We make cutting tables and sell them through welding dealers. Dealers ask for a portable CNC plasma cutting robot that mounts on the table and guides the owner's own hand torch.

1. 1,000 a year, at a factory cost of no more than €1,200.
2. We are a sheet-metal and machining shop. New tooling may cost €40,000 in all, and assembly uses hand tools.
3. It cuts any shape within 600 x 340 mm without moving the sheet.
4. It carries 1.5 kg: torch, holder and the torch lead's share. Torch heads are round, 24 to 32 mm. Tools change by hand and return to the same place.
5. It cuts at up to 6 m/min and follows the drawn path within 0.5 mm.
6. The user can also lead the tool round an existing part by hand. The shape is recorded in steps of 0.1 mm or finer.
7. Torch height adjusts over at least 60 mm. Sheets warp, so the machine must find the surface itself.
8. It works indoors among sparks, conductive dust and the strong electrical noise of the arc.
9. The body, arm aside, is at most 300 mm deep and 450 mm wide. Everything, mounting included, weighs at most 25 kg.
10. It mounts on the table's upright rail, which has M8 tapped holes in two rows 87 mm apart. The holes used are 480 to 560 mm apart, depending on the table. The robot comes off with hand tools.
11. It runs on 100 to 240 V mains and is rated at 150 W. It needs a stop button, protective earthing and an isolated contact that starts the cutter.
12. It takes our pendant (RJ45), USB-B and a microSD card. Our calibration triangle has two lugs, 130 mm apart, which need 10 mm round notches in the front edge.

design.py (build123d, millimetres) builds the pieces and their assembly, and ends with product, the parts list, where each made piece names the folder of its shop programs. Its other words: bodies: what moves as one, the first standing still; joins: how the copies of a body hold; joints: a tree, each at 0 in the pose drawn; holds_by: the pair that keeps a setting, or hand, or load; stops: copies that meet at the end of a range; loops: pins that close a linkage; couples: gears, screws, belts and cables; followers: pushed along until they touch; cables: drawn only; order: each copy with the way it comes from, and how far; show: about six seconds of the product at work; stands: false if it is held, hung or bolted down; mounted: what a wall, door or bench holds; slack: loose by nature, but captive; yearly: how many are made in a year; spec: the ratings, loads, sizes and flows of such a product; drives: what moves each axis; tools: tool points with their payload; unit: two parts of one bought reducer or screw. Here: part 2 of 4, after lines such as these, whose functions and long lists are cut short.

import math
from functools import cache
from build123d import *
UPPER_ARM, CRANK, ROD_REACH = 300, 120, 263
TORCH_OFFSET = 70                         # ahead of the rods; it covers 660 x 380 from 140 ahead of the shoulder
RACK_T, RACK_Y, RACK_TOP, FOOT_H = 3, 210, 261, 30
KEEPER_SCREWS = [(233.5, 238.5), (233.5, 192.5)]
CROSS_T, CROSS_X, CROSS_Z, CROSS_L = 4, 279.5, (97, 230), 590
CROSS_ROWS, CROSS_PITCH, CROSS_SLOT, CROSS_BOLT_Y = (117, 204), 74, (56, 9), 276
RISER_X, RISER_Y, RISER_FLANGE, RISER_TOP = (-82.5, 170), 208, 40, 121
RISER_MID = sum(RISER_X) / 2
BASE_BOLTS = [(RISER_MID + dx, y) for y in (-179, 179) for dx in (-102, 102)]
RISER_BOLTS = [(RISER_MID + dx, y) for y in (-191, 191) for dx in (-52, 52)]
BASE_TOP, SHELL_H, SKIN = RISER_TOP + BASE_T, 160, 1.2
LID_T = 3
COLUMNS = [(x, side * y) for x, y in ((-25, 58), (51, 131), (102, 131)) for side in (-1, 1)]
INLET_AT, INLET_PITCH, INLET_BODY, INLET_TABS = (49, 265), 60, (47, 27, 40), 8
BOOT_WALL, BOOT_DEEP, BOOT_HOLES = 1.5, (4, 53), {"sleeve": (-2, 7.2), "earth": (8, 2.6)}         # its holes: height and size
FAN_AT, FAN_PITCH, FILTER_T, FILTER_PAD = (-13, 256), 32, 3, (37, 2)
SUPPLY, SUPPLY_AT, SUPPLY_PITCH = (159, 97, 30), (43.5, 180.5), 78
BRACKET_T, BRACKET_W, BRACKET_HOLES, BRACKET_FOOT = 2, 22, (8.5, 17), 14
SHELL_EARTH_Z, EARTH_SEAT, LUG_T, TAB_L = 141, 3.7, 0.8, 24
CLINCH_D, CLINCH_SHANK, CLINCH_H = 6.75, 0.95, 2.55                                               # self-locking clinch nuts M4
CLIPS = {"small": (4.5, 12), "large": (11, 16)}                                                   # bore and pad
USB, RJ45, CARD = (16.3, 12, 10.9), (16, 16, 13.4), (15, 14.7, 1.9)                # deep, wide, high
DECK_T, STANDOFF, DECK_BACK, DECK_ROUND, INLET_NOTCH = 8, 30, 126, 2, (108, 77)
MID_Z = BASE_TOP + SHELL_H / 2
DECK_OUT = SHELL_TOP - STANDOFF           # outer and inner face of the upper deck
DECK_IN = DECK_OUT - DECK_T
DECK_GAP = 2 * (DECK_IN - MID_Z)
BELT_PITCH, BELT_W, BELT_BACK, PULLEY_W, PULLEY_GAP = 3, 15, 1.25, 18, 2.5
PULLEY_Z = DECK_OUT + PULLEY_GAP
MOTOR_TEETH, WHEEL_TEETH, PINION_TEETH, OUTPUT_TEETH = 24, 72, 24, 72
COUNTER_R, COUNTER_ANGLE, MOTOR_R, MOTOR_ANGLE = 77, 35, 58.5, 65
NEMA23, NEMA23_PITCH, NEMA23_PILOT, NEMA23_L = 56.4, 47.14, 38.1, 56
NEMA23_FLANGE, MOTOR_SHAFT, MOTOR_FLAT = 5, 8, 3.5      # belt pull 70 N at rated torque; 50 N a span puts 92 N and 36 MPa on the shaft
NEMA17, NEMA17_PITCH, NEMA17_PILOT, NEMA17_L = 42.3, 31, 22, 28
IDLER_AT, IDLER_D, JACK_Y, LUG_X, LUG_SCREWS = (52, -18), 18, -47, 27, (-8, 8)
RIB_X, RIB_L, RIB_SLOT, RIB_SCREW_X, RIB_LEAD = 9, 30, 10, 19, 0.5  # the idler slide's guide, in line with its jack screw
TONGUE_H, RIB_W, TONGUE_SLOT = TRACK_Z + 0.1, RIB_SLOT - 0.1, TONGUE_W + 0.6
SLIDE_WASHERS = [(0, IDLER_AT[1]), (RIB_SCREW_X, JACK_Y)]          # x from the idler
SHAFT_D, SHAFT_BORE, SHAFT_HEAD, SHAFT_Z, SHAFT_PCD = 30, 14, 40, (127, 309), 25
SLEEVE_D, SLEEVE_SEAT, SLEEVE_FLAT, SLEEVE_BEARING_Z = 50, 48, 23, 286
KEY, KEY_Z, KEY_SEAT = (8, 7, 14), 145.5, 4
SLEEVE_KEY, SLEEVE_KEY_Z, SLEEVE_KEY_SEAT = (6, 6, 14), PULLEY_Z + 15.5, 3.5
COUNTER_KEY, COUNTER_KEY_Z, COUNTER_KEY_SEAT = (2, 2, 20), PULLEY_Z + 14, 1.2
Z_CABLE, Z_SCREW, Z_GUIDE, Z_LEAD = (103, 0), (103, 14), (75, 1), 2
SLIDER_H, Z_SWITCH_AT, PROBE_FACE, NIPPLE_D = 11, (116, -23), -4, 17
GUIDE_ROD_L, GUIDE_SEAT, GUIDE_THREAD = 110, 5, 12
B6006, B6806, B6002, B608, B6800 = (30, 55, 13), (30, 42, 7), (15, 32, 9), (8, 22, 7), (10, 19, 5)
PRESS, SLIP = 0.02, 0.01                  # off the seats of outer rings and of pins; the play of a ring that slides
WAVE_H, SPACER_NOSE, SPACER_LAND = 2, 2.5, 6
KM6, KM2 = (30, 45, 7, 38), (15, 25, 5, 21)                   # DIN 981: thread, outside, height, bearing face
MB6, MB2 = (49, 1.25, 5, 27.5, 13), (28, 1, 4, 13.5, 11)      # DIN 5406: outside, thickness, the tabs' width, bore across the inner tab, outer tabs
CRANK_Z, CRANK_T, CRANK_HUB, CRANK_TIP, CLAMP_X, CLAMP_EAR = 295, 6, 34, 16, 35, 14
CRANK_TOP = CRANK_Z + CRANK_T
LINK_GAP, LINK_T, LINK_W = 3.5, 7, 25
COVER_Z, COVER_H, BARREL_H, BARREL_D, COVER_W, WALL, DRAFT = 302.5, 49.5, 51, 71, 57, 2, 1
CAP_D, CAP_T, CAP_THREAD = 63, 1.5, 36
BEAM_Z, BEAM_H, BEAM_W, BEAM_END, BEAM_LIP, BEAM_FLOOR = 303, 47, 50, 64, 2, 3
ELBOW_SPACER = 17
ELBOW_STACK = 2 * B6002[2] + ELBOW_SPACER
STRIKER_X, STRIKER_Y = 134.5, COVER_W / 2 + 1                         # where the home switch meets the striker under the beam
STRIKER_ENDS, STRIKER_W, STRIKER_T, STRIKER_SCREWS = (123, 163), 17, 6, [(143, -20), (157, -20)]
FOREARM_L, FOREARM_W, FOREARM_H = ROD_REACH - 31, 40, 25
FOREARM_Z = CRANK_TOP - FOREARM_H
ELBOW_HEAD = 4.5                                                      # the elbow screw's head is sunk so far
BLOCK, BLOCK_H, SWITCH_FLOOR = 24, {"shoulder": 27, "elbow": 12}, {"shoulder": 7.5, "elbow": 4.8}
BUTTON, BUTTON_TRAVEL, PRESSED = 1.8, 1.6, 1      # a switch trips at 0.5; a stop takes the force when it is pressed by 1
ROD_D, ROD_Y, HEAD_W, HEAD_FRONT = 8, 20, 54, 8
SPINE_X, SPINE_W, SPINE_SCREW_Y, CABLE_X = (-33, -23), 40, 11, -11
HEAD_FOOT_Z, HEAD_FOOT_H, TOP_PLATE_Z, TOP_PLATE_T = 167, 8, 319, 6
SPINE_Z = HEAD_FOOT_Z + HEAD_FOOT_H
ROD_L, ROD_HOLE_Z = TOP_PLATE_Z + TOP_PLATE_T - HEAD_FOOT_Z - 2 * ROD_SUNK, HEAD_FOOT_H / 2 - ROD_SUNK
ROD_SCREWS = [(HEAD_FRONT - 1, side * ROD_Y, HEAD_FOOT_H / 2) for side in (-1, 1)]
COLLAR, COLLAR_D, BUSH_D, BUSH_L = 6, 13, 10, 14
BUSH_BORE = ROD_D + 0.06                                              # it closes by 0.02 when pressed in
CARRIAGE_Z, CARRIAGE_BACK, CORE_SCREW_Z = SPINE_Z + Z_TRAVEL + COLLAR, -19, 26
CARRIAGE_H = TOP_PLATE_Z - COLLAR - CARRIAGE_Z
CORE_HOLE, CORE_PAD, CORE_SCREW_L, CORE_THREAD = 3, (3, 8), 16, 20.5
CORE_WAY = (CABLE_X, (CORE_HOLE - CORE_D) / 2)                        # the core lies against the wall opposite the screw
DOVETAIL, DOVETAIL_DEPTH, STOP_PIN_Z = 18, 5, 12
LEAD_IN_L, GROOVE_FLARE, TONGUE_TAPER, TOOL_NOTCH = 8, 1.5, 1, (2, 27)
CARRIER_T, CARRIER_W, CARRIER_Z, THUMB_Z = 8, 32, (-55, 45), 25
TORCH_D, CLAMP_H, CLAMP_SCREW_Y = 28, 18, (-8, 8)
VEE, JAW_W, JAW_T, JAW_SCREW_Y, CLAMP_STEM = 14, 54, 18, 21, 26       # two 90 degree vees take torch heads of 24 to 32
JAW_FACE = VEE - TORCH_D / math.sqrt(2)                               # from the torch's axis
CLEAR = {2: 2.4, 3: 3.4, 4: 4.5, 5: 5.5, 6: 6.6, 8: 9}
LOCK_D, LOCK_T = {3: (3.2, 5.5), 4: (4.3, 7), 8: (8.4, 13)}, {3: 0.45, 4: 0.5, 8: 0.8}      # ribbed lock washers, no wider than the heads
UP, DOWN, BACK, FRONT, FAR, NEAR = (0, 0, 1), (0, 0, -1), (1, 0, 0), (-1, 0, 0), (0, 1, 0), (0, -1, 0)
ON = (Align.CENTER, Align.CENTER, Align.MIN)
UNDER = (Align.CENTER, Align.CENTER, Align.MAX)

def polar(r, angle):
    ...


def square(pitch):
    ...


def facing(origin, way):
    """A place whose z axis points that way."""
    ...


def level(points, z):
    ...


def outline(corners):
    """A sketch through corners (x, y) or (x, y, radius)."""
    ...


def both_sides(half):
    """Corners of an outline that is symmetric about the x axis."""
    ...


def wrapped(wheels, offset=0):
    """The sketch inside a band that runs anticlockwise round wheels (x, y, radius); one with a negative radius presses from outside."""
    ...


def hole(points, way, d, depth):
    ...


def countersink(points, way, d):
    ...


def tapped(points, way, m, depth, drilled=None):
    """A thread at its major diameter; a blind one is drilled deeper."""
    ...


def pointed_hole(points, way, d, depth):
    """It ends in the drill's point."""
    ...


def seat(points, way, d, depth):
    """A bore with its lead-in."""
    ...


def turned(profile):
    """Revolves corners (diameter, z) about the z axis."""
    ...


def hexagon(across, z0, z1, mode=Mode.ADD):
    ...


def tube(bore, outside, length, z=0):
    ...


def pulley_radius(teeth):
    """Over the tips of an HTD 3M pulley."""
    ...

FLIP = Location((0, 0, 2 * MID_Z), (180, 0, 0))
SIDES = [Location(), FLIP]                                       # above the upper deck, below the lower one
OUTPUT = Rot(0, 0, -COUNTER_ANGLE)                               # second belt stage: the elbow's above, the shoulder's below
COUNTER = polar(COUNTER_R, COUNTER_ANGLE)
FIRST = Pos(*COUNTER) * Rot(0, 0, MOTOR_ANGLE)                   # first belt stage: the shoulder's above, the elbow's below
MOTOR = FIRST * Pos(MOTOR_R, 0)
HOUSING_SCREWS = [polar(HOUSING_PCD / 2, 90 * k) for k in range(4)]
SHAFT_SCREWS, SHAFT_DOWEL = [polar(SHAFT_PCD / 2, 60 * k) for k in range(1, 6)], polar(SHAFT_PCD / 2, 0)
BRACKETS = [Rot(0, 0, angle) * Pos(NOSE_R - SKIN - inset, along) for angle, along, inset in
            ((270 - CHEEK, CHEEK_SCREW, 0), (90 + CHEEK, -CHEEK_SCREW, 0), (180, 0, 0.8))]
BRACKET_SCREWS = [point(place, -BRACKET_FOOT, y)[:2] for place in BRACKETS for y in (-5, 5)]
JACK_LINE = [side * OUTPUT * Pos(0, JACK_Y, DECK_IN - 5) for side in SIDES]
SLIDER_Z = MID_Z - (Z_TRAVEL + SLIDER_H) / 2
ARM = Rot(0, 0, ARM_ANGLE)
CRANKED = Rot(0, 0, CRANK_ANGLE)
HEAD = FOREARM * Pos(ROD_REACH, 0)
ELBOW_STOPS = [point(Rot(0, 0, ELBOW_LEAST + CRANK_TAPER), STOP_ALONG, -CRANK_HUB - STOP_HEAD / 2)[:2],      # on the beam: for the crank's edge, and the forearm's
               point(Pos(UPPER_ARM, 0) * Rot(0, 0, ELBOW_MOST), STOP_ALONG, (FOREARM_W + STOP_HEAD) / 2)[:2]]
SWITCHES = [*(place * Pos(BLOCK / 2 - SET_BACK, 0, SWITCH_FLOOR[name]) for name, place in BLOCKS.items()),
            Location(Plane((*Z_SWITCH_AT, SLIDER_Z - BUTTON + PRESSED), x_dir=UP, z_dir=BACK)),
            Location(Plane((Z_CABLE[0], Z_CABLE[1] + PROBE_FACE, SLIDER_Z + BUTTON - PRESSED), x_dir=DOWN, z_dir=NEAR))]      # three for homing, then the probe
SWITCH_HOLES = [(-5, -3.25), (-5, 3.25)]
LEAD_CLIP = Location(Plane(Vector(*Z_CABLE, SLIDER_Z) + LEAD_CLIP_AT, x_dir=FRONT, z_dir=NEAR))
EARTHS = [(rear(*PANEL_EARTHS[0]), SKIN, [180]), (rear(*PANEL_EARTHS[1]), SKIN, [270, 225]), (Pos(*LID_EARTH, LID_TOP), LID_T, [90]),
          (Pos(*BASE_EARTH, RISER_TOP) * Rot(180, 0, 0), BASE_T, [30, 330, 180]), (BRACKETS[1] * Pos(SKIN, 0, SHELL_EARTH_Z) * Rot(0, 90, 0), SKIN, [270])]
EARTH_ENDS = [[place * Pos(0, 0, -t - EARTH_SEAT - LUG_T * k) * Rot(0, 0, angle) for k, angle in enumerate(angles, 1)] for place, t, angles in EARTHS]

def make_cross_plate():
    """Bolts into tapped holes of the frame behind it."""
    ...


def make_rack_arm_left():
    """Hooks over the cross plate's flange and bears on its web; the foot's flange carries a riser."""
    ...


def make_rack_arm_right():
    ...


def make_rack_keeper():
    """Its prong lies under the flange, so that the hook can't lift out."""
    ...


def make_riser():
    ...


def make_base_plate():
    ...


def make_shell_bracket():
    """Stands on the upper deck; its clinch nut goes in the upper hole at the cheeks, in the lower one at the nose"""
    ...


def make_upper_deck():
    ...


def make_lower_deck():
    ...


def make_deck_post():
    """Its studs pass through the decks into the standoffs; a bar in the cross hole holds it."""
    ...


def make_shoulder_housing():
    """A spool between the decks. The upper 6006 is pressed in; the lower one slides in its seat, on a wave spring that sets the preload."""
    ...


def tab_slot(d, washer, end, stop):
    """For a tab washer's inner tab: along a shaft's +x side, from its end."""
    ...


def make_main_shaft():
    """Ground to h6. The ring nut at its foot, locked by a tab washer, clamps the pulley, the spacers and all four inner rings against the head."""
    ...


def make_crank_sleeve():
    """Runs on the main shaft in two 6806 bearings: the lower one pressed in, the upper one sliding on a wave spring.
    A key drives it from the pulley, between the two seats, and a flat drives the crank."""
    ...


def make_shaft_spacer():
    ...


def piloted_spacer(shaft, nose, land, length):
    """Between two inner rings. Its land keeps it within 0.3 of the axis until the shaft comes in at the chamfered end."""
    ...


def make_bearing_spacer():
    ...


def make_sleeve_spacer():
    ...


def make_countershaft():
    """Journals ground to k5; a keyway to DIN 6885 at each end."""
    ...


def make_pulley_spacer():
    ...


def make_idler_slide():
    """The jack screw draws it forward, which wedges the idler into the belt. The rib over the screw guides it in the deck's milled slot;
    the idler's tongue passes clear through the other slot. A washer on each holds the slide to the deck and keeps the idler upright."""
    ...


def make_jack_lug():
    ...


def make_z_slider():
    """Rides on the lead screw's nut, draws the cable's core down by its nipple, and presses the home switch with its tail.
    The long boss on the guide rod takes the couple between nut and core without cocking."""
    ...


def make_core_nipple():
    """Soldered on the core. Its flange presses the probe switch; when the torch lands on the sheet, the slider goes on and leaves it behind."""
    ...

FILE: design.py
def make_pivot_pin():
    """M6 at its foot; its collar clamps the bearing's inner ring on the spacer."""
    ring, step, journal = LINK_GAP + B6800[2], LINK_GAP + 0.3, B6800[0] - 0.02
    with BuildPart() as part:
        turned([(0, -CRANK_T), (4.8, -CRANK_T), (6, 0.6 - CRANK_T), (6, step), (journal - 0.6, step), (journal, step + 0.3), (journal, ring), (12.5, ring),
                (12.5, 11), (16, 11), (16, 18.4), (14.8, 19), (0, 19)])
        hexagon(6, 14, 19, Mode.SUBTRACT)
        hole([(0, 0, 19)], DOWN, 6, 7)
    return part.part


def make_pivot_spacer():
    return tube(6.1, 12.5, LINK_GAP)


def make_upper_arm_beam():
    """Pocketed from above to a zigzag of ribs, which takes the forearm's twist"""
    inside, pitch, base = BEAM_W / 2 - 3, 40, 35.5
    with BuildPart() as part:
        with BuildSketch():
            with Locations((UPPER_ARM / 2, 0)):
                Rectangle(UPPER_ARM, BEAM_W)
                with GridLocations(UPPER_ARM, 0, 2, 1):
                    Circle(BEAM_END / 2)
        extrude(amount=BEAM_H)
        fillet(part.edges().filter_by(Axis.Z).filter_by(lambda e: abs(abs(e.center().Y) - BEAM_W / 2) < 0.01), 9)
        for k in range(-3, 4):
            x, y = UPPER_ARM / 2 + k * pitch, inside * (-1) ** k
            corners = [(x - (base if k > -3 else 0), y, 7), (x + (base if k < 3 else 0), y, 7), (x, -y, 7)]
            extrude(Plane.XY.offset(BEAM_FLOOR) * outline(corners), BEAM_H, dir=UP, mode=Mode.SUBTRACT)
        ends = [(0, 0, BEAM_H), (UPPER_ARM, 0, BEAM_H)]
        hole(ends, DOWN, CAP_THREAD, 7)                           # M36 x 1.5 for the caps
        hole(ends[:1], DOWN, CAP_THREAD - 1.5, BEAM_H - 18)
        hole(ends[1:], DOWN, CAP_THREAD - 1.5, BEAM_H - BEAM_LIP - ELBOW_STACK)
        seat([(0, 0, 0)], UP, SHAFT_HEAD, SHAFT_Z[1] - BEAM_Z)
        hole(level(SHAFT_SCREWS, 0), UP, CLEAR[5], 18)
        hole([(*SHAFT_DOWEL, 0)], UP, 4, 18)
        hole(level(ELBOW_STOPS, 0), UP, CLEAR[5], BEAM_FLOOR)
        tapped(level(STRIKER_SCREWS, 0), UP, 5, 12, 15)
        hole([(UPPER_ARM, 0, 0)], UP, 27, BEAM_H)
        seat([(UPPER_ARM, 0, BEAM_LIP + ELBOW_STACK)], DOWN, B6002[1] - PRESS, ELBOW_STACK)
    return part.part


def make_striker():
    """From the beam's underside. It reaches out under the cover's rim, so that the shoulder's home switch and stop meet metal"""
    (near, far), face, back, step = STRIKER_ENDS, -STRIKER_Y, STRIKER_W - STRIKER_Y, COVER_Z - BEAM_Z - 0.5
    with BuildPart() as part:
        section = outline([(face, -STRIKER_T), (back, -STRIKER_T), (back, 0), (-BEAM_W / 2, 0), (-BEAM_W / 2, step), (face, step)])
        extrude(Plane.YZ.offset(near) * section, far - near, dir=BACK)
        hole(level(STRIKER_SCREWS, 0), DOWN, CLEAR[5], STRIKER_T)
        countersink(level(STRIKER_SCREWS, -STRIKER_T), UP, 11.2)
    return part.part


def cover_body(inset):
    """The arm cover's outside, or with inset its inside: two barrels and a slimmer, lower middle, drafted from the open underside."""
    lean = math.tan(math.radians(DRAFT))
    barrel_h, middle_h = (COVER_H - WALL, COVER_H - WALL) if inset else (BARREL_H, COVER_H)
    r, half = BARREL_D / 2 - inset, COVER_W / 2 - inset
    edge = 0.6 if inset else 2
    with BuildPart() as barrel:
        revolve(Plane.XZ * outline([(0, 0), (r, 0), (r - lean * barrel_h, barrel_h, edge), (0, barrel_h)]), Axis.Z)
    with BuildPart() as part:
        top = half - lean * middle_h
        extrude(Plane.YZ * outline([(-half, 0), (half, 0), (top, middle_h, edge), (-top, middle_h, edge)]), UPPER_ARM, dir=BACK)
        with Locations(Rot(0, 0, 0), Pos(UPPER_ARM, 0) * Rot(0, 0, 180)):
            add(barrel.part)
    return part.part


def make_arm_cover():
    ends = [(0, 0, BARREL_H), (UPPER_ARM, 0, BARREL_H)]
    with BuildPart() as part:
        add(cover_body(0))
        add(cover_body(WALL), mode=Mode.SUBTRACT)
        hole(ends, DOWN, CAP_D + 1, CAP_T)                       # with room for the scatter of its shrinkage
        hole(ends, DOWN, CAP_THREAD + 1.5, CAP_T + WALL)
    return part.part


def make_joint_cap():
    """Clamps the cover, and is turned with a rubber pad. It screws into the beam, M36 x 1.5"""
    with BuildPart() as part:
        turned([(0, 0), (29, 0), (29, -7.5), (CAP_THREAD - 2, -7.5), (CAP_THREAD, -6.5), (CAP_THREAD, -2.5), (33.8, -2.5), (33.8, 0), (CAP_D, 0),
                (CAP_D, CAP_T - 0.3), (CAP_D - 0.6, CAP_T), (0, CAP_T)])
    return part.part


def make_elbow_shaft():
    """From the forearm's top face: a pilot below, the bearings' journal and M15 x 1 above. The load turns with the shaft, so the inner rings
    slide on by hand (g6), and the nut clamps them on their spacer"""
    ring, journal = BEAM_Z + BEAM_LIP - CRANK_TOP, B6002[0] - SLIP
    top = ring + ELBOW_STACK + MB2[1] + KM2[2] + 1
    with BuildPart() as part:
        turned([(0, -14.5), (19, -14.5), (19.98, -14), (19.98, 0), (28, 0), (28, 1.5), (20, 1.5), (20, ring), (journal, ring), (journal, top - 0.7),
                (journal - 1.4, top), (0, top)])
        tab_slot(B6002[0], MB2, top, ring + ELBOW_STACK - 0.5)
        tapped([(0, 0, -14.5)], UP, 8, 13, 16)
    return part.part


def make_elbow_spacer():
    return tube(27, B6002[1] - 0.1, ELBOW_SPACER)


def make_elbow_inner_spacer():
    """Faced in one lot with the outer spacer, to the same length, so that the nut's force goes past the balls."""
    return piloted_spacer(B6002[0], 20, 26.4, ELBOW_SPACER)


def make_forearm():
    half = FOREARM_W / 2
    with BuildPart() as part:
        extrude(outline([(-half, -half, half), (FOREARM_L, -half), (FOREARM_L, half), (-half, half, half)]), FOREARM_H, dir=UP)
        for x0, x1 in ((20, CRANK - 10), (CRANK + 10, FOREARM_L - 22)):
            extrude(outline([(x0, 4 - half, 7), (x1, 4 - half, 7), (x1, half - 4, 7), (x0, half - 4, 7)]), FOREARM_H - 5, dir=UP, mode=Mode.SUBTRACT)
        seat([(0, 0, FOREARM_H)], DOWN, 20, 15)
        hole([(0, 0, 0)], UP, CLEAR[8], FOREARM_H)
        hole([(0, 0, 0)], UP, 15, ELBOW_HEAD + LOCK_T[8])
        tapped([(CRANK, 0, FOREARM_H)], DOWN, 6, 9, 12)
        tapped([(FOREARM_L, side * SPINE_SCREW_Y, FOREARM_H / 2) for side in (-1, 1)], FRONT, 5, 14, 17)
    return part.part


# ================================================================ Z head
def make_head_spine():
    """The forearm's end sits in the groove across its back."""
    back, front = SPINE_X
    high, middle = TOP_PLATE_Z - SPINE_Z, FOREARM_Z + FOREARM_H / 2 - SPINE_Z
    with BuildPart() as part:
        with Locations(((back + front) / 2, 0)):
            Box(front - back, SPINE_W, high, align=ON)
        with Locations((FOREARM_L - ROD_REACH, 0, middle)):
            Box(5, SPINE_W, FOREARM_H + 0.1, align=(Align.MAX, Align.CENTER, Align.CENTER), mode=Mode.SUBTRACT)
        screws = [(front, side * SPINE_SCREW_Y, middle) for side in (-1, 1)]
        hole(screws, FRONT, CLEAR[5], front - back)
        countersink(screws, FRONT, 11.2)
        for z, way in ((0, UP), (high, DOWN)):
            tapped([((back + front) / 2, side * SPINE_SCREW_Y, z) for side in (-1, 1)], way, 4, 12, 14.5)
    return part.part


def head_plate(thick):
    """The plan that the top plate and the foot share, with their two screws into the spine."""
    with BuildPart() as part:
        extrude(outline(both_sides([(SPINE_X[0], SPINE_W / 2), (-12, HEAD_W / 2, 4), (HEAD_FRONT - 1, HEAD_W / 2, 4)])), thick, dir=UP)
        hole([(sum(SPINE_X) / 2, side * SPINE_SCREW_Y, 0) for side in (-1, 1)], UP, CLEAR[4], thick)
    return part.part


def make_head_top_plate():
    """The notch in its front lets a tool carrier in and out at any height of the carriage"""
    floor, wide = TOOL_NOTCH
    with BuildPart() as part:
        add(head_plate(TOP_PLATE_T))
        extrude(outline(both_sides([(floor, wide / 2, 3.2), (HEAD_FRONT, wide / 2)])), TOP_PLATE_T, dir=UP, mode=Mode.SUBTRACT)
        countersink([(sum(SPINE_X) / 2, side * SPINE_SCREW_Y, TOP_PLATE_T) for side in (-1, 1)], DOWN, 8.96)
        hole([(0, side * ROD_Y, 0) for side in (-1, 1)], UP, ROD_D, TOP_PLATE_T)
        tapped([(CABLE_X, 0, 0)], UP, 6, TOP_PLATE_T)
    return part.part


def make_head_foot():
    with BuildPart() as part:
        add(head_plate(HEAD_FOOT_H))
        countersink([(sum(SPINE_X) / 2, side * SPINE_SCREW_Y, 0) for side in (-1, 1)], UP, 8.96)
        hole([(0, side * ROD_Y, 0) for side in (-1, 1)], UP, ROD_D, HEAD_FOOT_H)
        hole(ROD_SCREWS, FRONT, CLEAR[3], HEAD_FRONT - 1)
    return part.part


def dovetail(play, wider=0):
    """The section of the tool mount, from the carriage's front face back."""
    mouth = DOVETAIL / 2 - play + wider
    root = mouth + (DOVETAIL_DEPTH - play) * math.tan(math.radians(30))
    return outline([(0, -mouth), (0, mouth), (play - DOVETAIL_DEPTH, root), (play - DOVETAIL_DEPTH, -root)])


def make_z_carriage():
    """Hangs on the cable's core and sinks by its weight. The side screw presses a pad on the core, and that into the round wall of its hole;
    it is set with the slider at home and the collars just clear of the top plate. A tool carrier drops into the flared dovetail onto the pin."""
    rods = [(0, side * ROD_Y) for side in (-1, 1)]
    with BuildPart() as part:
        extrude(outline(both_sides([(CARRIAGE_BACK, HEAD_W / 2), (HEAD_FRONT, HEAD_W / 2, 5)])), CARRIAGE_H, dir=UP)
        extrude(Pos(HEAD_FRONT, 0) * dovetail(0), CARRIAGE_H, dir=UP, mode=Mode.SUBTRACT)
        loft([Pos(HEAD_FRONT, 0, CARRIAGE_H - LEAD_IN_L) * dovetail(0), Pos(HEAD_FRONT, 0, CARRIAGE_H) * dovetail(0, GROOVE_FLARE)], mode=Mode.SUBTRACT)
        hole(level(rods, 0), UP, BUSH_D, CARRIAGE_H)
        hole([(*CORE_WAY, CARRIAGE_H)], DOWN, CLEAR[4], CARRIAGE_H - CORE_SCREW_Z - 8)
        hole([(*CORE_WAY, CORE_SCREW_Z + 8)], DOWN, CORE_HOLE, 16)
        pointed_hole([(*CORE_WAY, 0)], UP, CLEAR[4], CORE_SCREW_Z - 8)
        hole([(CABLE_X, HEAD_W / 2, CORE_SCREW_Z)], NEAR, 8.5, 3.5)
        tapped([(CABLE_X, HEAD_W / 2, CORE_SCREW_Z)], NEAR, 4, CORE_THREAD, HEAD_W / 2)
        hole([(HEAD_FRONT - DOVETAIL_DEPTH, 0, STOP_PIN_Z)], FRONT, 4 - PRESS, 7)
    return part.part


def make_rod_bush():
    """From the carriage's face: its collar is the stop at the end of the travel."""
    bore, press = BUSH_BORE, BUSH_D + 0.04
    with BuildPart() as part:
        turned([(bore + 0.6, COLLAR), (COLLAR_D - 0.8, COLLAR), (COLLAR_D, COLLAR - 0.4), (COLLAR_D, 0), (press, 0), (press, 0.8 - BUSH_L),
                (press - 0.5, -BUSH_L), (bore, -BUSH_L), (bore, COLLAR - 0.3)])
    return part.part


# ================================================================ torch holder; it stands on the base plate until it is dropped into the carriage
def make_tool_carrier():
    """From the carriage's front face and stop pin. The thumb screw bears on the groove's floor and locks the dovetail"""
    low, top = CARRIER_Z
    with BuildPart() as part:
        with Locations((0, 0, low)):
            Box(CARRIER_T, CARRIER_W, top - low, align=(Align.MIN, Align.CENTER, Align.MIN))
        loft([dovetail(0.1, -TONGUE_TAPER), Pos(0, 0, LEAD_IN_L) * dovetail(0.1)])
        extrude(Pos(0, 0, LEAD_IN_L) * dovetail(0.1), top - LEAD_IN_L, dir=UP)
        tapped([(CARRIER_T, 0, THUMB_Z)], FRONT, 5, CARRIER_T + DOVETAIL_DEPTH)
        screws = [(0, y, low + CLAMP_H / 2) for y in CLAMP_SCREW_Y]
        hole(screws, BACK, CLEAR[5], CARRIER_T)
        countersink(screws, BACK, 11.2)
        hole([(CARRIER_T, 0, low + CLAMP_H / 2)], FRONT, 4, 5.5)
    return part.part


def make_torch_clamp():
    """The fixed vee for the head of the hand torch, about the torch's axis."""
    back, ear = HEAD_FRONT + CARRIER_T - TORCH_OFFSET, JAW_FACE - VEE
    with BuildPart() as part:
        extrude(outline(both_sides([(back, CLAMP_STEM / 2), (ear, CLAMP_STEM / 2, 5.2), (ear, JAW_W / 2, 2), (JAW_FACE, JAW_W / 2, 2), (JAW_FACE, VEE), (ear, 0, 5.2)])),
                CLAMP_H, dir=UP)
        tapped([(JAW_FACE, side * JAW_SCREW_Y, CLAMP_H / 2) for side in (-1, 1)], FRONT, 5, VEE)
        tapped([(back, y, CLAMP_H / 2) for y in CLAMP_SCREW_Y], BACK, 5, 12, 15)
        pointed_hole([(back, 0, CLAMP_H / 2)], BACK, 4 - PRESS, 5.5)
    return part.part


def make_torch_jaw():
    """The loose vee, from its face. It lies shut while no torch is fitted, and stands 6 to 17 off with one."""
    with BuildPart() as part:
        extrude(outline(both_sides([(VEE, 0, 5.2), (0, VEE), (0, JAW_W / 2, 2), (JAW_T, JAW_W / 2, 3)])), CLAMP_H, dir=UP)
        hole([(0, side * JAW_SCREW_Y, CLAMP_H / 2) for side in (-1, 1)], BACK, CLEAR[5], JAW_T)
    return part.part


# ================================================================ bought parts, to their catalogue sizes
@cache
def screw(standard, m, length):
    """ISO 4762 cap, 7380 button, 10642 countersunk, 4017 hexagon or 4026 set screw."""
    tip = [(0, -length), (m - 2 * min(0.12 * m, 0.6), -length), (m, min(0.12 * m, 0.6) - length)]
    with BuildPart() as part:
        if standard == 4762:
            d = {2: 3.8, 3: 5.5, 4: 7, 5: 8.5}[m]
            turned(tip + [(m, 0), (d, 0), (d, 0.9 * m), (0.9 * d, m), (0, m)])
            hexagon({2: 1.5, 3: 2.5, 4: 3, 5: 4}[m], 0.45 * m, m, Mode.SUBTRACT)
        elif standard == 7380:
            d, high = {3: 5.7, 4: 7.6, 5: 9.5, 6: 10.5, 8: 14}[m], 0.55 * m
            with BuildSketch(Plane.XZ):
                with BuildLine():
                    Polyline((0.21 * d, high), (0, high), *[(x / 2, z) for x, z in tip], (m / 2, 0), (d / 2, 0), (d / 2, 0.15 * high))
                    ThreePointArc((d / 2, 0.15 * high), (0.38 * d, 0.67 * high), (0.21 * d, high))
                make_face()
            revolve()
            hexagon({3: 2, 4: 2.5, 5: 3, 6: 4, 8: 5}[m], 0.4 * high, high, Mode.SUBTRACT)
        elif standard == 10642:
            turned(tip + [(m, -0.62 * m), (2.24 * m, 0), (0, 0)])
            hexagon({4: 2.5, 5: 3}[m], -0.44 * m, 0, Mode.SUBTRACT)
        elif standard == 4017:
            turned(tip + [(m, 0), (0, 0)])
            across, high = {5: (8, 3.5), 8: (13, 5.3)}[m]
            hexagon(across, 0, high)
        else:
            turned(tip + [(m, 0), (0, 0)])
            hexagon(m / 2, -0.39 * length, 0, Mode.SUBTRACT)
    return part.part


@cache
def nut(m, across, high):
    with BuildPart() as part:
        hexagon(across, 0, high)
        ease = 0.06 * across
        with BuildPart(mode=Mode.INTERSECT):
            turned([(m, 0), (across, 0), (1.2 * across, 1.3 * ease), (1.2 * across, high - 1.3 * ease), (across, high), (m, high)])
    return part.part


@cache
def lock_nut(m=6, across=10, high=5.2, overall=7):
    """ISO 7040, with its nylon insert."""
    with BuildPart() as part:
        add(nut(m, across, high))
        turned([(m, high), (0.94 * across, high), (0.8 * across, overall), (m, overall)])
    return part.part


def ring_nut(m, outside, high, face):
    """A KM nut with four slots for a hook spanner."""
    with BuildPart() as part:
        turned([(m, 0), (face, 0), (outside, (outside - face) / 2 * math.tan(math.radians(30))), (outside, high), (m, high)])
        with PolarLocations(outside / 2, 4):
            Box(4, 4.5, high, align=ON, mode=Mode.SUBTRACT)
    return part.part


def tab_washer(ring_nut_size, size):
    """An MB washer, with one tab bent up into a slot of the nut."""
    (m, outside, high, face), (over_tabs, thick, wide, across, tabs) = ring_nut_size, size
    floor, root, rise = outside / 2 - 1.9, face / 2, (over_tabs - face) / 2 * math.tan(math.radians(25))
    with BuildPart() as part:
        add(tube(m + 0.05, face, thick))
        extrude(outline(both_sides([(across - m / 2, wide / 2 - 0.1), (m / 2 + 1, wide / 2 - 0.1)])), thick, dir=UP)
        bent = outline([(m / 2 + 1, 0), (floor + thick, 0), (floor + thick, high - 1), (floor, high - 1), (floor, thick), (m / 2 + 1, thick)])
        extrude(Plane.YZ * bent, 1.9, both=True)
        spare = outline([(root - 1, 0), (root, 0), (over_tabs / 2, rise), (over_tabs / 2, rise + thick), (root, thick), (root - 1, thick)])
        for k in range(1, tabs):
            extrude(Rot(0, 0, 360 * k / tabs) * (Plane.YZ * spare), wide / 2 - 0.1, both=True)
    return part.part


def rings(size):
    """A shielded ball bearing's inner and outer ring."""
    bore, outside, wide = size
    split = bore + 0.32 * (outside - bore)
    return tube(bore, split, wide), tube(split + 0.1, outside, wide)


@cache
def pin(d, length):
    with BuildPart() as part:
        turned([(0, 0), (d - 0.8, 0), (d, 0.4), (d, length - 0.4), (d - 0.8, length), (0, length)])
    return part.part


def make_clinch_nut():
    """Its collar is slit into two jaws, which spring on the screw's thread. In the shell its flats lie level, to pass the decks."""
    body = 1.3
    with BuildPart() as part:
        turned([(0, -CLINCH_SHANK), (CLINCH_D, -CLINCH_SHANK), (CLINCH_D, 0), (5.2, 0), (5.2, CLINCH_H), (0, CLINCH_H)])
        hexagon(7.9, 0, body)
        hole([(0, 0, CLINCH_H)], DOWN, 4, CLINCH_H + CLINCH_SHANK)
        with Locations((0, 0, body)):
            Box(6, 1, CLINCH_H, align=ON, mode=Mode.SUBTRACT)
    return part.part


def lock_washer(m):
    """Ribbed on both faces; as pressed flat."""
    return tube(*LOCK_D[m], LOCK_T[m])


def make_z_guide_rod():
    """Tapped M4 at its foot."""
    with BuildPart() as part:
        add(pin(ROD_D, GUIDE_ROD_L))
        tapped([(0, 0, 0)], UP, 4, GUIDE_THREAD, GUIDE_THREAD + 3)
    return part.part


def make_z_rod():
    """The foot's screw goes into its cross hole, and draws it against the front of its seat"""
    with BuildPart() as part:
        add(pin(ROD_D, ROD_L))
        tapped([(ROD_D / 2, 0, ROD_HOLE_Z)], FRONT, 3, ROD_D)
    return part.part


def make_thumb_screw():
    with BuildPart() as part:
        turned([(0, -16), (4, -16), (5, -15.5), (5, 0), (10, 0), (10, 7.5), (20, 7.5), (20, 11.5), (0, 11.5)])
    return part.part


@cache
def key(wide, high, long):
    with BuildPart() as part:
        with BuildSketch():
            SlotOverall(long, wide, rotation=90)
        extrude(amount=high)
    return part.part


def pulley(teeth, bore, hub=None, set_screws=(), keyway=None, recess=0):
    """HTD 3M for a 15 mm belt. Only the small ones have flanges, so that a belt slides on and off the large ones sideways.
    hub: (diameter, z from); set screws M4 along +x at these heights; keyway: (width, depth); recess: how deep it is hollowed round the hub."""
    r = pulley_radius(teeth)
    with BuildPart() as part:
        with BuildSketch():
            Circle(r)
            with PolarLocations(r - 0.35, teeth):
                Circle(0.9, mode=Mode.SUBTRACT)
        extrude(amount=PULLEY_W)
        if teeth < OUTPUT_TEETH:
            with Locations((0, 0, 0), (0, 0, PULLEY_W - 1)):
                Cylinder(r + 2.3, 1, align=ON)
        if recess:
            add(tube(hub[0], 2 * r - 12, recess, PULLEY_W - recess), mode=Mode.SUBTRACT)
        if hub:
            with Locations((0, 0, hub[1])):
                Cylinder(hub[0] / 2, 7, align=ON)
        hole([(0, 0, -10)], UP, bore, 40)
        if set_screws:
            hole([(0, 0, z) for z in set_screws], BACK, 4, r + 3)
        if keyway:
            Box(bore / 2 + keyway[1], keyway[0], 30, align=(Align.MIN, Align.CENTER, Align.MIN), mode=Mode.SUBTRACT)
    return part.part


def belt(wheels):
    with BuildPart() as part:
        extrude(wrapped(wheels, BELT_BACK), BELT_W, dir=UP)
        extrude(wrapped(wheels), BELT_W, dir=UP, mode=Mode.SUBTRACT)
    return part.part


def make_motor_belt():
    return belt([(0, 0, pulley_radius(WHEEL_TEETH)), (MOTOR_R, 0, pulley_radius(MOTOR_TEETH))])


def make_output_belt():
    return belt([(0, 0, pulley_radius(OUTPUT_TEETH)), (*IDLER_AT, -IDLER_D / 2 - BELT_BACK), (COUNTER_R, 0, pulley_radius(PINION_TEETH))])


def stepper_case(size, length, pilot, pitch, holes, bore, flange, corners):
    """From the mounting face back; the plug is on its -y side. corners: how far flange, stator and rear cap are cut back."""
    with BuildPart() as part:
        for z, long, corner in zip((0, -flange, 8 - length), (flange, length - flange - 8, 8), corners):
            with BuildSketch(Plane.XY.offset(z)) as section:
                Rectangle(size, size)
                chamfer(section.vertices(), corner)
            extrude(amount=-long)
        Cylinder(pilot / 2, 1.6, align=ON)
        with Locations((0, -size / 2, 5 - length)):
            Box(14, 10, 8)
        hole([(0, 0, 2)], DOWN, bore, length + 2)
        hole(level(square(pitch), 0), DOWN, holes, 7)
    return part.part


def make_arm_motor_shaft():
    """8 with a flat, and a rear end of 6.35 for the encoder."""
    with BuildPart() as part:
        turned([(0, 24), (MOTOR_SHAFT, 24), (MOTOR_SHAFT, 0.5 - NEMA23_L), (6.35, 0.5 - NEMA23_L), (6.35, -NEMA23_L - 9), (0, -NEMA23_L - 9)])
        with Locations((MOTOR_FLAT, 0, 3)):
            Box(2, 8, 21, align=(Align.MIN, Align.CENTER, Align.MIN), mode=Mode.SUBTRACT)
    return part.part


def make_encoder():
    with BuildPart() as part:
        with BuildSketch():
            with Locations((0, -3)):
                RectangleRounded(29, 35, 5)
        extrude(amount=-9)
        hole([(0, 0, 0)], DOWN, 13.1, 9)
    return part.part


def make_encoder_hub():
    """Slides onto the motor's shaft and is held by a set screw."""
    with BuildPart() as part:
        add(tube(6.37, 13, 8))
        hole([(0, 0, 4)], BACK, 3, 7)
    return part.part


def make_z_motor_screw():
    with BuildPart() as part:
        turned([(0, 2 - NEMA17_L), (8, 2 - NEMA17_L), (8, 97.5), (7, 98), (0, 98)])
    return part.part


def make_z_nut():
    with BuildPart() as part:
        turned([(8, -10), (10.2, -10), (10.2, 0), (22, 0), (22, 3.5), (8, 3.5)])
        hole(level([polar(8, 90 * k) for k in range(4)], 0), UP, 3.5, 3.5)
    return part.part


def make_home_switch():
    """Its button points to +x from the face x = 0."""
    with BuildPart() as part:
        Box(6.5, 12.8, 5.8, align=(Align.MAX, Align.CENTER, Align.MIN))
        with Locations(*[(-6.5, y, 2.9) for y in (-4, 0, 4)]):
            Box(3.5, 0.5, 1.2, align=(Align.MAX, Align.CENTER, Align.CENTER))
        hole(level(SWITCH_HOLES, 0), UP, 2.1, 5.8)
        hole([(0, 0, 2.9)], FRONT, 2.06, 2 + BUTTON_TRAVEL)
    return part.part


def make_switch_button():
    with BuildPart() as part:
        with Locations(facing((-2, 0, 2.9), BACK)):
            Cylinder(1, 2 + BUTTON, align=ON)
    return part.part


def wire_sleeve(name):
    """Lines the wires' way through a switch block and the lid."""
    return tube(3, 4.3, SWITCH_FLOOR[name] + LID_T + 1, -LID_T - 1)


def make_cable_fitting():
    """The end of the Z cable's sheath: M6 below, a hexagon and a ferrule above."""
    with BuildPart() as part:
        turned([(0, -6), (6, -6), (6, 2), (9.5, 2), (9.5, 9), (0, 9)])
        hexagon(11, 0, 4)
        hole([(0, 0, 9)], DOWN, 5.1, 8)
        hole([(0, 0, 9)], DOWN, 2, 15)
    return part.part


def make_power_supply():
    """From its base plate inward; the terminals lie under a clip-on cover in the step at one end."""
    long, wide, high = SUPPLY
    with BuildPart() as part:
        Box(long, wide, high, align=UNDER)
        with Locations((-long / 2, 0, -8)):
            Box(16, wide, high, align=(Align.MIN, Align.CENTER, Align.MAX), mode=Mode.SUBTRACT)
        with Locations((9 - long / 2, 0, -8)):
            with GridLocations(0, 9.5, 1, 8):
                Box(12, 1.5, 10, align=UNDER)
            Box(12, 68, 5, align=UNDER)
        with Locations((9 - long / 2, 0, -18)):
            Box(14, 70, 1, align=UNDER)
        with Locations((8, 0, -high)):
            with GridLocations(10, 0, 13, 1):
                Box(4, wide - 16, 1, align=ON, mode=Mode.SUBTRACT)
        hole([(x * SUPPLY_PITCH / 2, 0, 0) for x in (-1, 1)], DOWN, 3, 3.5)
    return part.part


def make_mains_inlet():
    """IEC 60320 C14 with switch, fuse and filter."""
    with BuildPart() as part:
        with BuildSketch():
            RectangleRounded(INLET_PITCH + 9, 32, 4)
        extrude(amount=2.5)
        with BuildSketch():
            RectangleRounded(*INLET_BODY[:2], 1)
        extrude(amount=-INLET_BODY[2])
        with Locations(*[(8, y, -INLET_BODY[2]) for y in (-8, 0, 8)]):      # tabs: L, N, earth
            Box(6.3, 0.8, INLET_TABS, align=UNDER)
        with Locations((15, 0, 2.5)):
            Box(11, 19, 2.5, align=ON)
        extrude(Plane.XY.offset(2.5) * outline([(-21, -8), (-17, -12), (-4.5, -12), (-4.5, 12), (-17, 12), (-21, 8)]), 16, dir=DOWN, mode=Mode.SUBTRACT)
        with Locations((-10, -7, -13.5), (-10, 7, -13.5), (-14, 0, -13.5)):
            Box(4, 2, 13, align=ON)
        hole([(x * INLET_PITCH / 2, 0, 0) for x in (-1, 1)], UP, CLEAR[3], 2.5)
    return part.part


def make_inlet_boot():
    """Stretched over the inlet's body; it covers the tabs and their flag receptacles."""
    (wide, high, _), (mouth, deep) = INLET_BODY, BOOT_DEEP
    with BuildPart() as part:
        for wall, mode in ((BOOT_WALL, Mode.ADD), (0, Mode.SUBTRACT)):
            with BuildSketch(Plane.XY.offset(-mouth)):
                RectangleRounded(wide + 2 * wall, high + 2 * wall, 1 + wall)
            extrude(amount=mouth - deep + BOOT_WALL - wall, mode=mode)
        for y, d in BOOT_HOLES.values():
            hole([(0, y, 7 - deep)], BACK, d, wide)
    return part.part


def make_filter_frame():
    """A finger guard with a recess for the pad."""
    with BuildPart() as part:
        with BuildSketch():
            RectangleRounded(40, 40, 3)
        extrude(amount=FILTER_T)
        hole([(0, 0, 0)], UP, *FILTER_PAD)
        with BuildSketch():
            Circle(FILTER_PAD[0] / 2 - 1)
            with PolarLocations(0, 3, angular_range=180):
                Rectangle(40, 1.5, mode=Mode.SUBTRACT)
        extrude(amount=FILTER_T, mode=Mode.SUBTRACT)
        hole(level(square(FAN_PITCH), 0), UP, CLEAR[3], FILTER_T)
    return part.part

@cache
def earth_terminal(length):
    """A ring for an M4 stud; along +x its crimp barrel, or its 6.3 tab with a locking receptacle on it."""
    with BuildPart() as part:
        extrude(outline(both_sides([(-4.5, 4.5, 4.4), (4.5, 4.5, 4.4), (4.5, 0)])), LUG_T, dir=UP)
        with Locations((4, 0, LUG_T / 2)):
            Box(length - 4, 3, LUG_T, align=(Align.MIN, Align.CENTER, Align.CENTER))
        with Locations((length, 0, LUG_T / 2)):
            Box(length - 10, 7 if length == TAB_L else 4, 3, align=(Align.MAX, Align.CENTER, Align.CENTER))
        hole([(0, 0, 0)], UP, 4.3, LUG_T)
    return part.part


@cache
def wire_clip(size):
    """An adhesive pad with a cable tie through it."""
    bore, pad = CLIPS[size]
    with BuildPart() as part:
        Box(pad, pad, 2, align=ON)
        with Locations(facing((-1.5, 0, 2 + bore / 2), BACK)):
            add(tube(bore + 0.1, bore + 2, 3))
    return part.part


def make_lead_clip():
    """A screw-on mount with a cable tie, from the face that it lies on; the wires run along x."""
    with BuildPart() as part:
        with Locations((-2.5, 0)):
            Box(12, 7, 1.5, align=ON)
        with Locations(facing((-8, 0, 3.2), BACK)):
            add(tube(3.5, 5.5, 3))
        hole([(0, 0, 0)], UP, 3.2, 1.5)
    return part.part


def make_fan():
    with BuildPart() as part:
        with BuildSketch():
            RectangleRounded(40, 40, 3)
            Circle(18.5, mode=Mode.SUBTRACT)
            Circle(9)
            with PolarLocations(13.5, 7):
                Rectangle(11, 3)
        extrude(amount=-10)
        hole(level(square(FAN_PITCH), 0), DOWN, CLEAR[3], 10)
    return part.part


def make_stop_button():
    """A latching mushroom on a 16 mm barrel."""
    with BuildPart() as part:
        revolve(Plane.XZ * outline([(0, -26), (7, -26), (7, -12), (8, -12), (8, 0), (10, 0), (10, 4), (7, 4), (7, 10), (14.5, 10, 1), (14.5, 19, 5), (0, 20)]), Axis.Z)
    return part.part


def make_torch_terminal():
    """An insulated feed-through with a binding screw."""
    with BuildPart() as part:
        turned([(0, -7.5), (2, -7.5), (2, -5.5), (6, -5.5), (6, 0), (9, 0), (9, 3.5), (4, 3.5), (4, 5), (7, 5), (7, 7.5), (0, 7.5)])
    return part.part


def make_jack():
    """A 3.5 mm socket with an M8 x 0.75 bush."""
    with BuildPart() as part:
        turned([(0, -16), (10, -16), (10, 0), (8, 0), (8, 4.5), (3.6, 4.5), (3.6, -10), (0, -10)])
    return part.part


def socket_shell(size):
    """A board socket's shell; its mouth is the face x = 0."""
    Box(*size, align=(Align.MAX, Align.CENTER, Align.MIN))


def make_rj45_socket():
    with BuildPart() as part:
        socket_shell(RJ45)
        mouth = both_sides([(11.3, 5.9), (4.2, 5.9), (4.2, 3.2), (2.4, 3.2), (2.4, 2), (1, 2)])
        extrude(Plane.YZ * outline([(y, z) for z, y in mouth]), 13, dir=FRONT, mode=Mode.SUBTRACT)
    return part.part


def make_usb_socket():
    with BuildPart() as part:
        socket_shell(USB)
        mouth = both_sides([(9.4, 2.8), (7.9, 4.25), (1.5, 4.25)])
        extrude(Plane.YZ * outline([(y, z) for z, y in mouth]), 9, dir=FRONT, mode=Mode.SUBTRACT)
        with Locations((-0.5, 0, 5.4)):
            Box(9, 5.6, 3.2, align=(Align.MAX, Align.CENTER, Align.CENTER))
    return part.part


def make_card_socket():
    with BuildPart() as part:
        socket_shell(CARD)
        with Locations((0, 0, 0.5)):
            Box(13, 11.3, 1.1, align=(Align.MAX, Align.CENTER, Align.MIN), mode=Mode.SUBTRACT)
    return part.part


# ================================================================ assembly
HUB_SCREW_Z, MOTOR_SCREW_Z, SLEEVE_SCREW_Z = PULLEY_W + 3.5, -3.5, PULLEY_W - 4
BELT_Z = PULLEY_Z + (PULLEY_W - BELT_W) / 2
IDLER_Z = DECK_IN + TONGUE_H + 1.2
ELBOW_BEARINGS = [BEAM_Z + BEAM_LIP + k * (B6002[2] + ELBOW_SPACER) for k in (0, 1)]

if __name__ == "__main__":
    m6_nut, m4_nut, m3_nut, m6x16 = nut(6, 10, 5.2), nut(4, 7, 3.2), nut(3, 5.5, 2.4), screw(7380, 6, 16)
    m4x8, m4x12, m3x8, m4x16_sunk = screw(7380, 4, 8), screw(4762, 4, 12), screw(7380, 3, 8), screw(10642, 4, 16)
    main_inner, main_outer = rings(B6006)
    sleeve_inner, sleeve_outer = rings(B6806)
    elbow_inner, elbow_outer = rings(B6002)
    counter_inner, counter_outer = rings(B608)
    link_inner, link_outer = rings(B6800)
    keeper, riser, post, bracket, clinch_nut = make_rack_keeper(), make_riser(), make_deck_post(), make_shell_bracket(), make_clinch_nut()
    countershaft, bush, home_switch, button = make_countershaft(), make_rod_bush(), make_home_switch(), make_switch_button()
    arm_motor = stepper_case(NEMA23, NEMA23_L, NEMA23_PILOT, NEMA23_PITCH, 5.1, MOTOR_SHAFT + 0.05, NEMA23_FLANGE, (3, 15.5, 15.5))
    motor_pulley = pulley(MOTOR_TEETH, MOTOR_SHAFT, (18, -7), [MOTOR_SCREW_Z])
    wheel, pinion = [pulley(teeth, 8, (hub, PULLEY_W), [HUB_SCREW_Z], (COUNTER_KEY[0], 1), recess)
                     for teeth, hub, recess in ((WHEEL_TEETH, 22, 13), (PINION_TEETH, 20, 0))]
    key_floor, sleeve_key_floor = B608[0] / 2 - COUNTER_KEY_SEAT, SLEEVE_D / 2 - SLEEVE_KEY_SEAT
    earth_seats = [place * Pos(0, 0, -t) for place, t, _ in EARTHS] + [ends[-1] for ends in EARTH_ENDS]
    counters = [side * Pos(COUNTER[0], s * COUNTER[1]) for side in SIDES for s in (1, -1)]
    bushes = [HEAD * Pos(0, side * ROD_Y, z) * Rot(turn, 0, 0) for z, turn in ((CARRIAGE_Z, 180), (CARRIAGE_Z + CARRIAGE_H, 0)) for side in (-1, 1)]
    assembly = Compound(children=[
        Pos(CROSS_X, 0, 0) * make_cross_plate(),  # Cross plate-1
        *[facing((CROSS_X, s * CROSS_BOLT_Y, z), FRONT) * screw(4017, 8, 12) for s in (-1, 1) for z in CROSS_ROWS],  # Table bolt
        Pos(0, -RACK_Y, 0) * make_rack_arm_left(),  # Rack arm left-1
        Pos(0, RACK_Y, 0) * make_rack_arm_right(),  # Rack arm right-1
        *[Location(Plane.XZ.offset(y)) * keeper for y in (RACK_Y, -RACK_Y - RACK_T)],  # Rack keeper
        *[facing((x, s * (RACK_Y + RACK_T), z), (0, s, 0)) * screw(7380, 6, 12) for s in (-1, 1) for x, z in KEEPER_SCREWS],  # Keeper screw
        *[facing((x, s * (RACK_Y - RACK_T), z), (0, -s, 0)) * m6_nut for s in (-1, 1) for x, z in KEEPER_SCREWS],  # Keeper nut
        *[Pos(RISER_MID, s * RISER_Y, FOOT_H) * Rot(0, 0, 90 + 90 * s) * riser for s in (-1, 1)],  # Riser
        *[facing(p, DOWN) * m6x16 for p in level(RISER_BOLTS, FOOT_H - RACK_T)],  # Riser screw
        *[Pos(*p) * lock_nut() for p in level(RISER_BOLTS, FOOT_H + RACK_T)],  # Riser nut
        Pos(0, 0, RISER_TOP) * make_base_plate(),  # Base plate-1
        *[Pos(*p) * m6x16 for p in level(BASE_BOLTS, BASE_TOP)],  # Base screw
        *[facing(p, DOWN) * lock_nut() for p in level(BASE_BOLTS, RISER_TOP - RACK_T)],  # Base nut

        Pos(0, 0, DECK_IN) * make_upper_deck(),  # Upper deck-1
        FLIP * Pos(0, 0, DECK_IN) * make_lower_deck(),  # Lower deck-1
        *[Pos(*p) * post for p in level(COLUMNS, MID_Z)],  # Deck post
        *[Pos(*p) * nut(5, 8, STANDOFF) for z in (DECK_OUT, BASE_TOP) for p in level(COLUMNS, z)],  # Standoff
        *[facing(p, DOWN) * screw(10642, 5, 16) for p in level(COLUMNS, RISER_TOP)],  # Column screw
        Pos(0, 0, MID_Z) * make_shoulder_housing(),  # Shoulder housing-1
        *[side * Pos(*p) * m4x12 for side in SIDES for p in level(HOUSING_SCREWS, DECK_OUT - 4.2)],  # Housing screw
        *[side * Pos(0, 0, DECK_OUT - B6006[2]) * main_outer for side in SIDES],  # Main bearing outer
        *[side * Pos(0, 0, DECK_OUT - B6006[2]) * main_inner for side in SIDES],  # Main bearing inner
        FLIP * Pos(0, 0, DECK_OUT - B6006[2] - WAVE_H) * tube(49, B6006[1] - 0.5, WAVE_H),  # Main wave spring-1
        ARM * make_main_shaft(),  # Main shaft-1
        *[side * Pos(0, 0, DECK_OUT) * make_shaft_spacer() for side in SIDES],  # Shaft spacer
        Pos(0, 0, PULLEY_Z + B6806[2]) * make_sleeve_spacer(),  # Sleeve spacer-1
        Pos(0, 0, BASE_TOP + STANDOFF + B6006[2]) * make_bearing_spacer(),  # Bearing spacer-1
        ARM * Location(Plane.YZ.offset(SHAFT_D / 2 - KEY_SEAT)) * Pos(0, KEY_Z) * key(*KEY),  # Shaft key-1
        ARM * FLIP * Pos(0, 0, PULLEY_Z) * pulley(OUTPUT_TEETH, SHAFT_D, keyway=(KEY[0], 3.3)),  # Shoulder pulley-1
        ARM * FLIP * Pos(0, 0, PULLEY_Z + PULLEY_W) * tab_washer(KM6, MB6),  # Shaft tab washer-1
        ARM * FLIP * Pos(0, 0, PULLEY_Z + PULLEY_W + MB6[1]) * ring_nut(*KM6),  # Shaft nut-1
        *[Pos(0, 0, z) * sleeve_outer for z in (SLEEVE_BEARING_Z, PULLEY_Z)],  # Sleeve bearing outer
        *[Pos(0, 0, z) * sleeve_inner for z in (SLEEVE_BEARING_Z, PULLEY_Z)],  # Sleeve bearing inner
        CRANKED * make_crank_sleeve(),  # Crank sleeve-1
        Pos(0, 0, SLEEVE_BEARING_Z - WAVE_H) * tube(37.5, B6806[1] - 0.5, WAVE_H),  # Sleeve wave spring-1
        CRANKED * Location(Plane.YZ.offset(sleeve_key_floor)) * Pos(0, SLEEVE_KEY_Z) * key(*SLEEVE_KEY),  # Sleeve key-1
        CRANKED * Pos(0, 0, PULLEY_Z) * pulley(OUTPUT_TEETH, SLEEVE_D, set_screws=[SLEEVE_SCREW_Z], keyway=(SLEEVE_KEY[0], 2.8)),  # Elbow pulley-1
        CRANKED * facing((sleeve_key_floor + SLEEVE_KEY[1] + 5, 0, PULLEY_Z + SLEEVE_SCREW_Z), BACK) * screw(4026, 4, 5),  # Sleeve set screw-1
        *[side * Pos(*COUNTER, MID_Z) * countershaft for side in SIDES],  # Countershaft
        *[place * Pos(0, 0, DECK_OUT - B608[2]) * counter_outer for place in counters],  # Counter bearing outer
        *[place * Pos(0, 0, DECK_OUT - B608[2]) * counter_inner for place in counters],  # Counter bearing inner
        *[place * Pos(0, 0, DECK_OUT) * make_pulley_spacer() for place in counters],  # Pulley spacer
        *[place * Pos(0, 0, PULLEY_Z) * wheel for place in counters[0::2]],  # Counter wheel
        *[place * Pos(0, 0, PULLEY_Z) * pinion for place in counters[1::2]],  # Counter pinion
        *[place * Location(Plane.YZ.offset(key_floor)) * Pos(0, COUNTER_KEY_Z) * key(*COUNTER_KEY) for place in counters],  # Counter key
        *[place * facing((key_floor + COUNTER_KEY[1] + 5, 0, PULLEY_Z + HUB_SCREW_Z), BACK) * screw(4026, 4, 5) for place in counters],  # Counter set screw
        *[side * MOTOR * Pos(0, 0, DECK_IN) * arm_motor for side in SIDES],  # Arm motor
        *[side * MOTOR * Pos(0, 0, DECK_IN) * make_arm_motor_shaft() for side in SIDES],  # Arm motor shaft
        *[side * MOTOR * Pos(0, 0, DECK_IN - NEMA23_L) * make_encoder() for side in SIDES],  # Encoder
        *[side * MOTOR * Pos(0, 0, DECK_IN - NEMA23_L - 8.5) * make_encoder_hub() for side in SIDES],  # Encoder hub
        *[side * MOTOR * facing((3.175 + 3, 0, DECK_IN - NEMA23_L - 4.5), BACK) * screw(4026, 3, 3) for side in SIDES],  # Encoder set screw
        *[side * MOTOR * Pos(0, 0, PULLEY_Z) * motor_pulley for side in SIDES],  # Motor pulley
        *[side * MOTOR * facing((MOTOR_FLAT + 5, 0, PULLEY_Z + MOTOR_SCREW_Z), BACK) * screw(4026, 4, 5) for side in SIDES],  # Motor set screw
        *[side * MOTOR * Pos(*p, DECK_OUT) * screw(7380, 5, 20) for side in SIDES for p in square(NEMA23_PITCH)],  # Motor screw
        *[side * MOTOR * Pos(x, y, DECK_IN - NEMA23_FLANGE - 4.7) * Rot(0, 0, math.copysign(15, x * y)) * nut(5, 8, 4.7)
          for side in SIDES for x, y in square(NEMA23_PITCH)],  # Motor nut
        *[side * FIRST * Pos(0, 0, BELT_Z) * make_motor_belt() for side in SIDES],  # Motor belt
        *[side * OUTPUT * Pos(0, 0, BELT_Z) * make_output_belt() for side in SIDES],  # Output belt
        *[side * OUTPUT * Pos(*IDLER_AT, DECK_IN) * make_idler_slide() for side in SIDES],  # Idler slide
        *[side * OUTPUT * Pos(IDLER_AT[0] + x, y, DECK_IN + TONGUE_H) * tube(5.3, 15, 1.2) for x, y in SLIDE_WASHERS for side in SIDES],  # Idler washer
        *[side * OUTPUT * Pos(IDLER_AT[0] + RIB_SCREW_X, JACK_Y, IDLER_Z) * screw(4762, 5, 10) for side in SIDES],  # Slide screw
        *[side * OUTPUT * Pos(*IDLER_AT, IDLER_Z) * tube(5, 8.5, 20) for side in SIDES],  # Idler core
        *[side * OUTPUT * Pos(*IDLER_AT, IDLER_Z + 1) * tube(8.6, IDLER_D, PULLEY_W) for side in SIDES],  # Idler roller
        *[side * OUTPUT * Pos(*IDLER_AT, IDLER_Z + 20) * screw(4762, 5, 35) for side in SIDES],  # Idler screw
        *[side * OUTPUT * Pos(LUG_X, JACK_Y, DECK_IN) * make_jack_lug() for side in SIDES],  # Jack lug
        *[side * OUTPUT * Pos(LUG_X, JACK_Y + y, DECK_OUT) * screw(7380, 4, 16) for side in SIDES for y in LUG_SCREWS],  # Lug screw
        *[line * facing((LUG_X - 5, 0, 0), FRONT) * screw(4762, 4, 40) for line in JACK_LINE],  # Jack screw
        *[place * Pos(0, 0, DECK_OUT) * bracket for place in BRACKETS],  # Shell bracket
        *[Pos(*p) * m4x8 for p in level(BRACKET_SCREWS, DECK_OUT + BRACKET_T)],  # Bracket screw

        Pos(*Z_SCREW, BASE_TOP + STANDOFF) * stepper_case(NEMA17, NEMA17_L, NEMA17_PILOT, NEMA17_PITCH, 3, 8.1, 6, (3, 8, 3)),  # Z motor-1
        Pos(*Z_SCREW, BASE_TOP + STANDOFF) * make_z_motor_screw(),  # Z lead screw-1
        *[Pos(*Z_SCREW) * Pos(*p, MID_Z - DECK_GAP / 2 - 3.5) * screw(4762, 3, 8) for p in square(NEMA17_PITCH)],  # Z motor screw
        Pos(*Z_GUIDE, BASE_TOP + STANDOFF + DECK_T - GUIDE_SEAT) * make_z_guide_rod(),  # Z guide rod-1
        facing((*Z_GUIDE, BASE_TOP + STANDOFF), DOWN) * lock_washer(4),  # Guide lock washer-1
        facing((*Z_GUIDE, BASE_TOP + STANDOFF - LOCK_T[4]), DOWN) * m4x12,  # Guide screw-1
        Pos(*Z_CABLE, SLIDER_Z) * make_z_slider(),  # Z slider-1
        Pos(*Z_SCREW, SLIDER_Z + SLIDER_H) * make_z_nut(),  # Z nut-1
        *[Pos(*Z_SCREW) * Pos(x, 0, SLIDER_Z + SLIDER_H + 3.5) * screw(4762, 3, 12) for x in (-8, 8)],  # Z nut screw
        Pos(*Z_CABLE, SLIDER_Z) * make_core_nipple(),  # Core nipple-1
        LEAD_CLIP * make_lead_clip(),  # Lead clip-1
        LEAD_CLIP * Pos(0, 0, 1.5) * screw(7380, 3, 6),  # Lead clip screw-1
        *[place * home_switch for place in SWITCHES[:3]],  # Home switch
        SWITCHES[3] * home_switch,  # Probe switch-1
        *[place * Pos(x, 0, 0) * button for place, x in zip(SWITCHES, (0, 0, -PRESSED, -PRESSED))],  # Switch button
        *[place * Pos(*p, 5.8) * screw(4762, 2, 10) for place in SWITCHES for p in SWITCH_HOLES],  # Switch screw
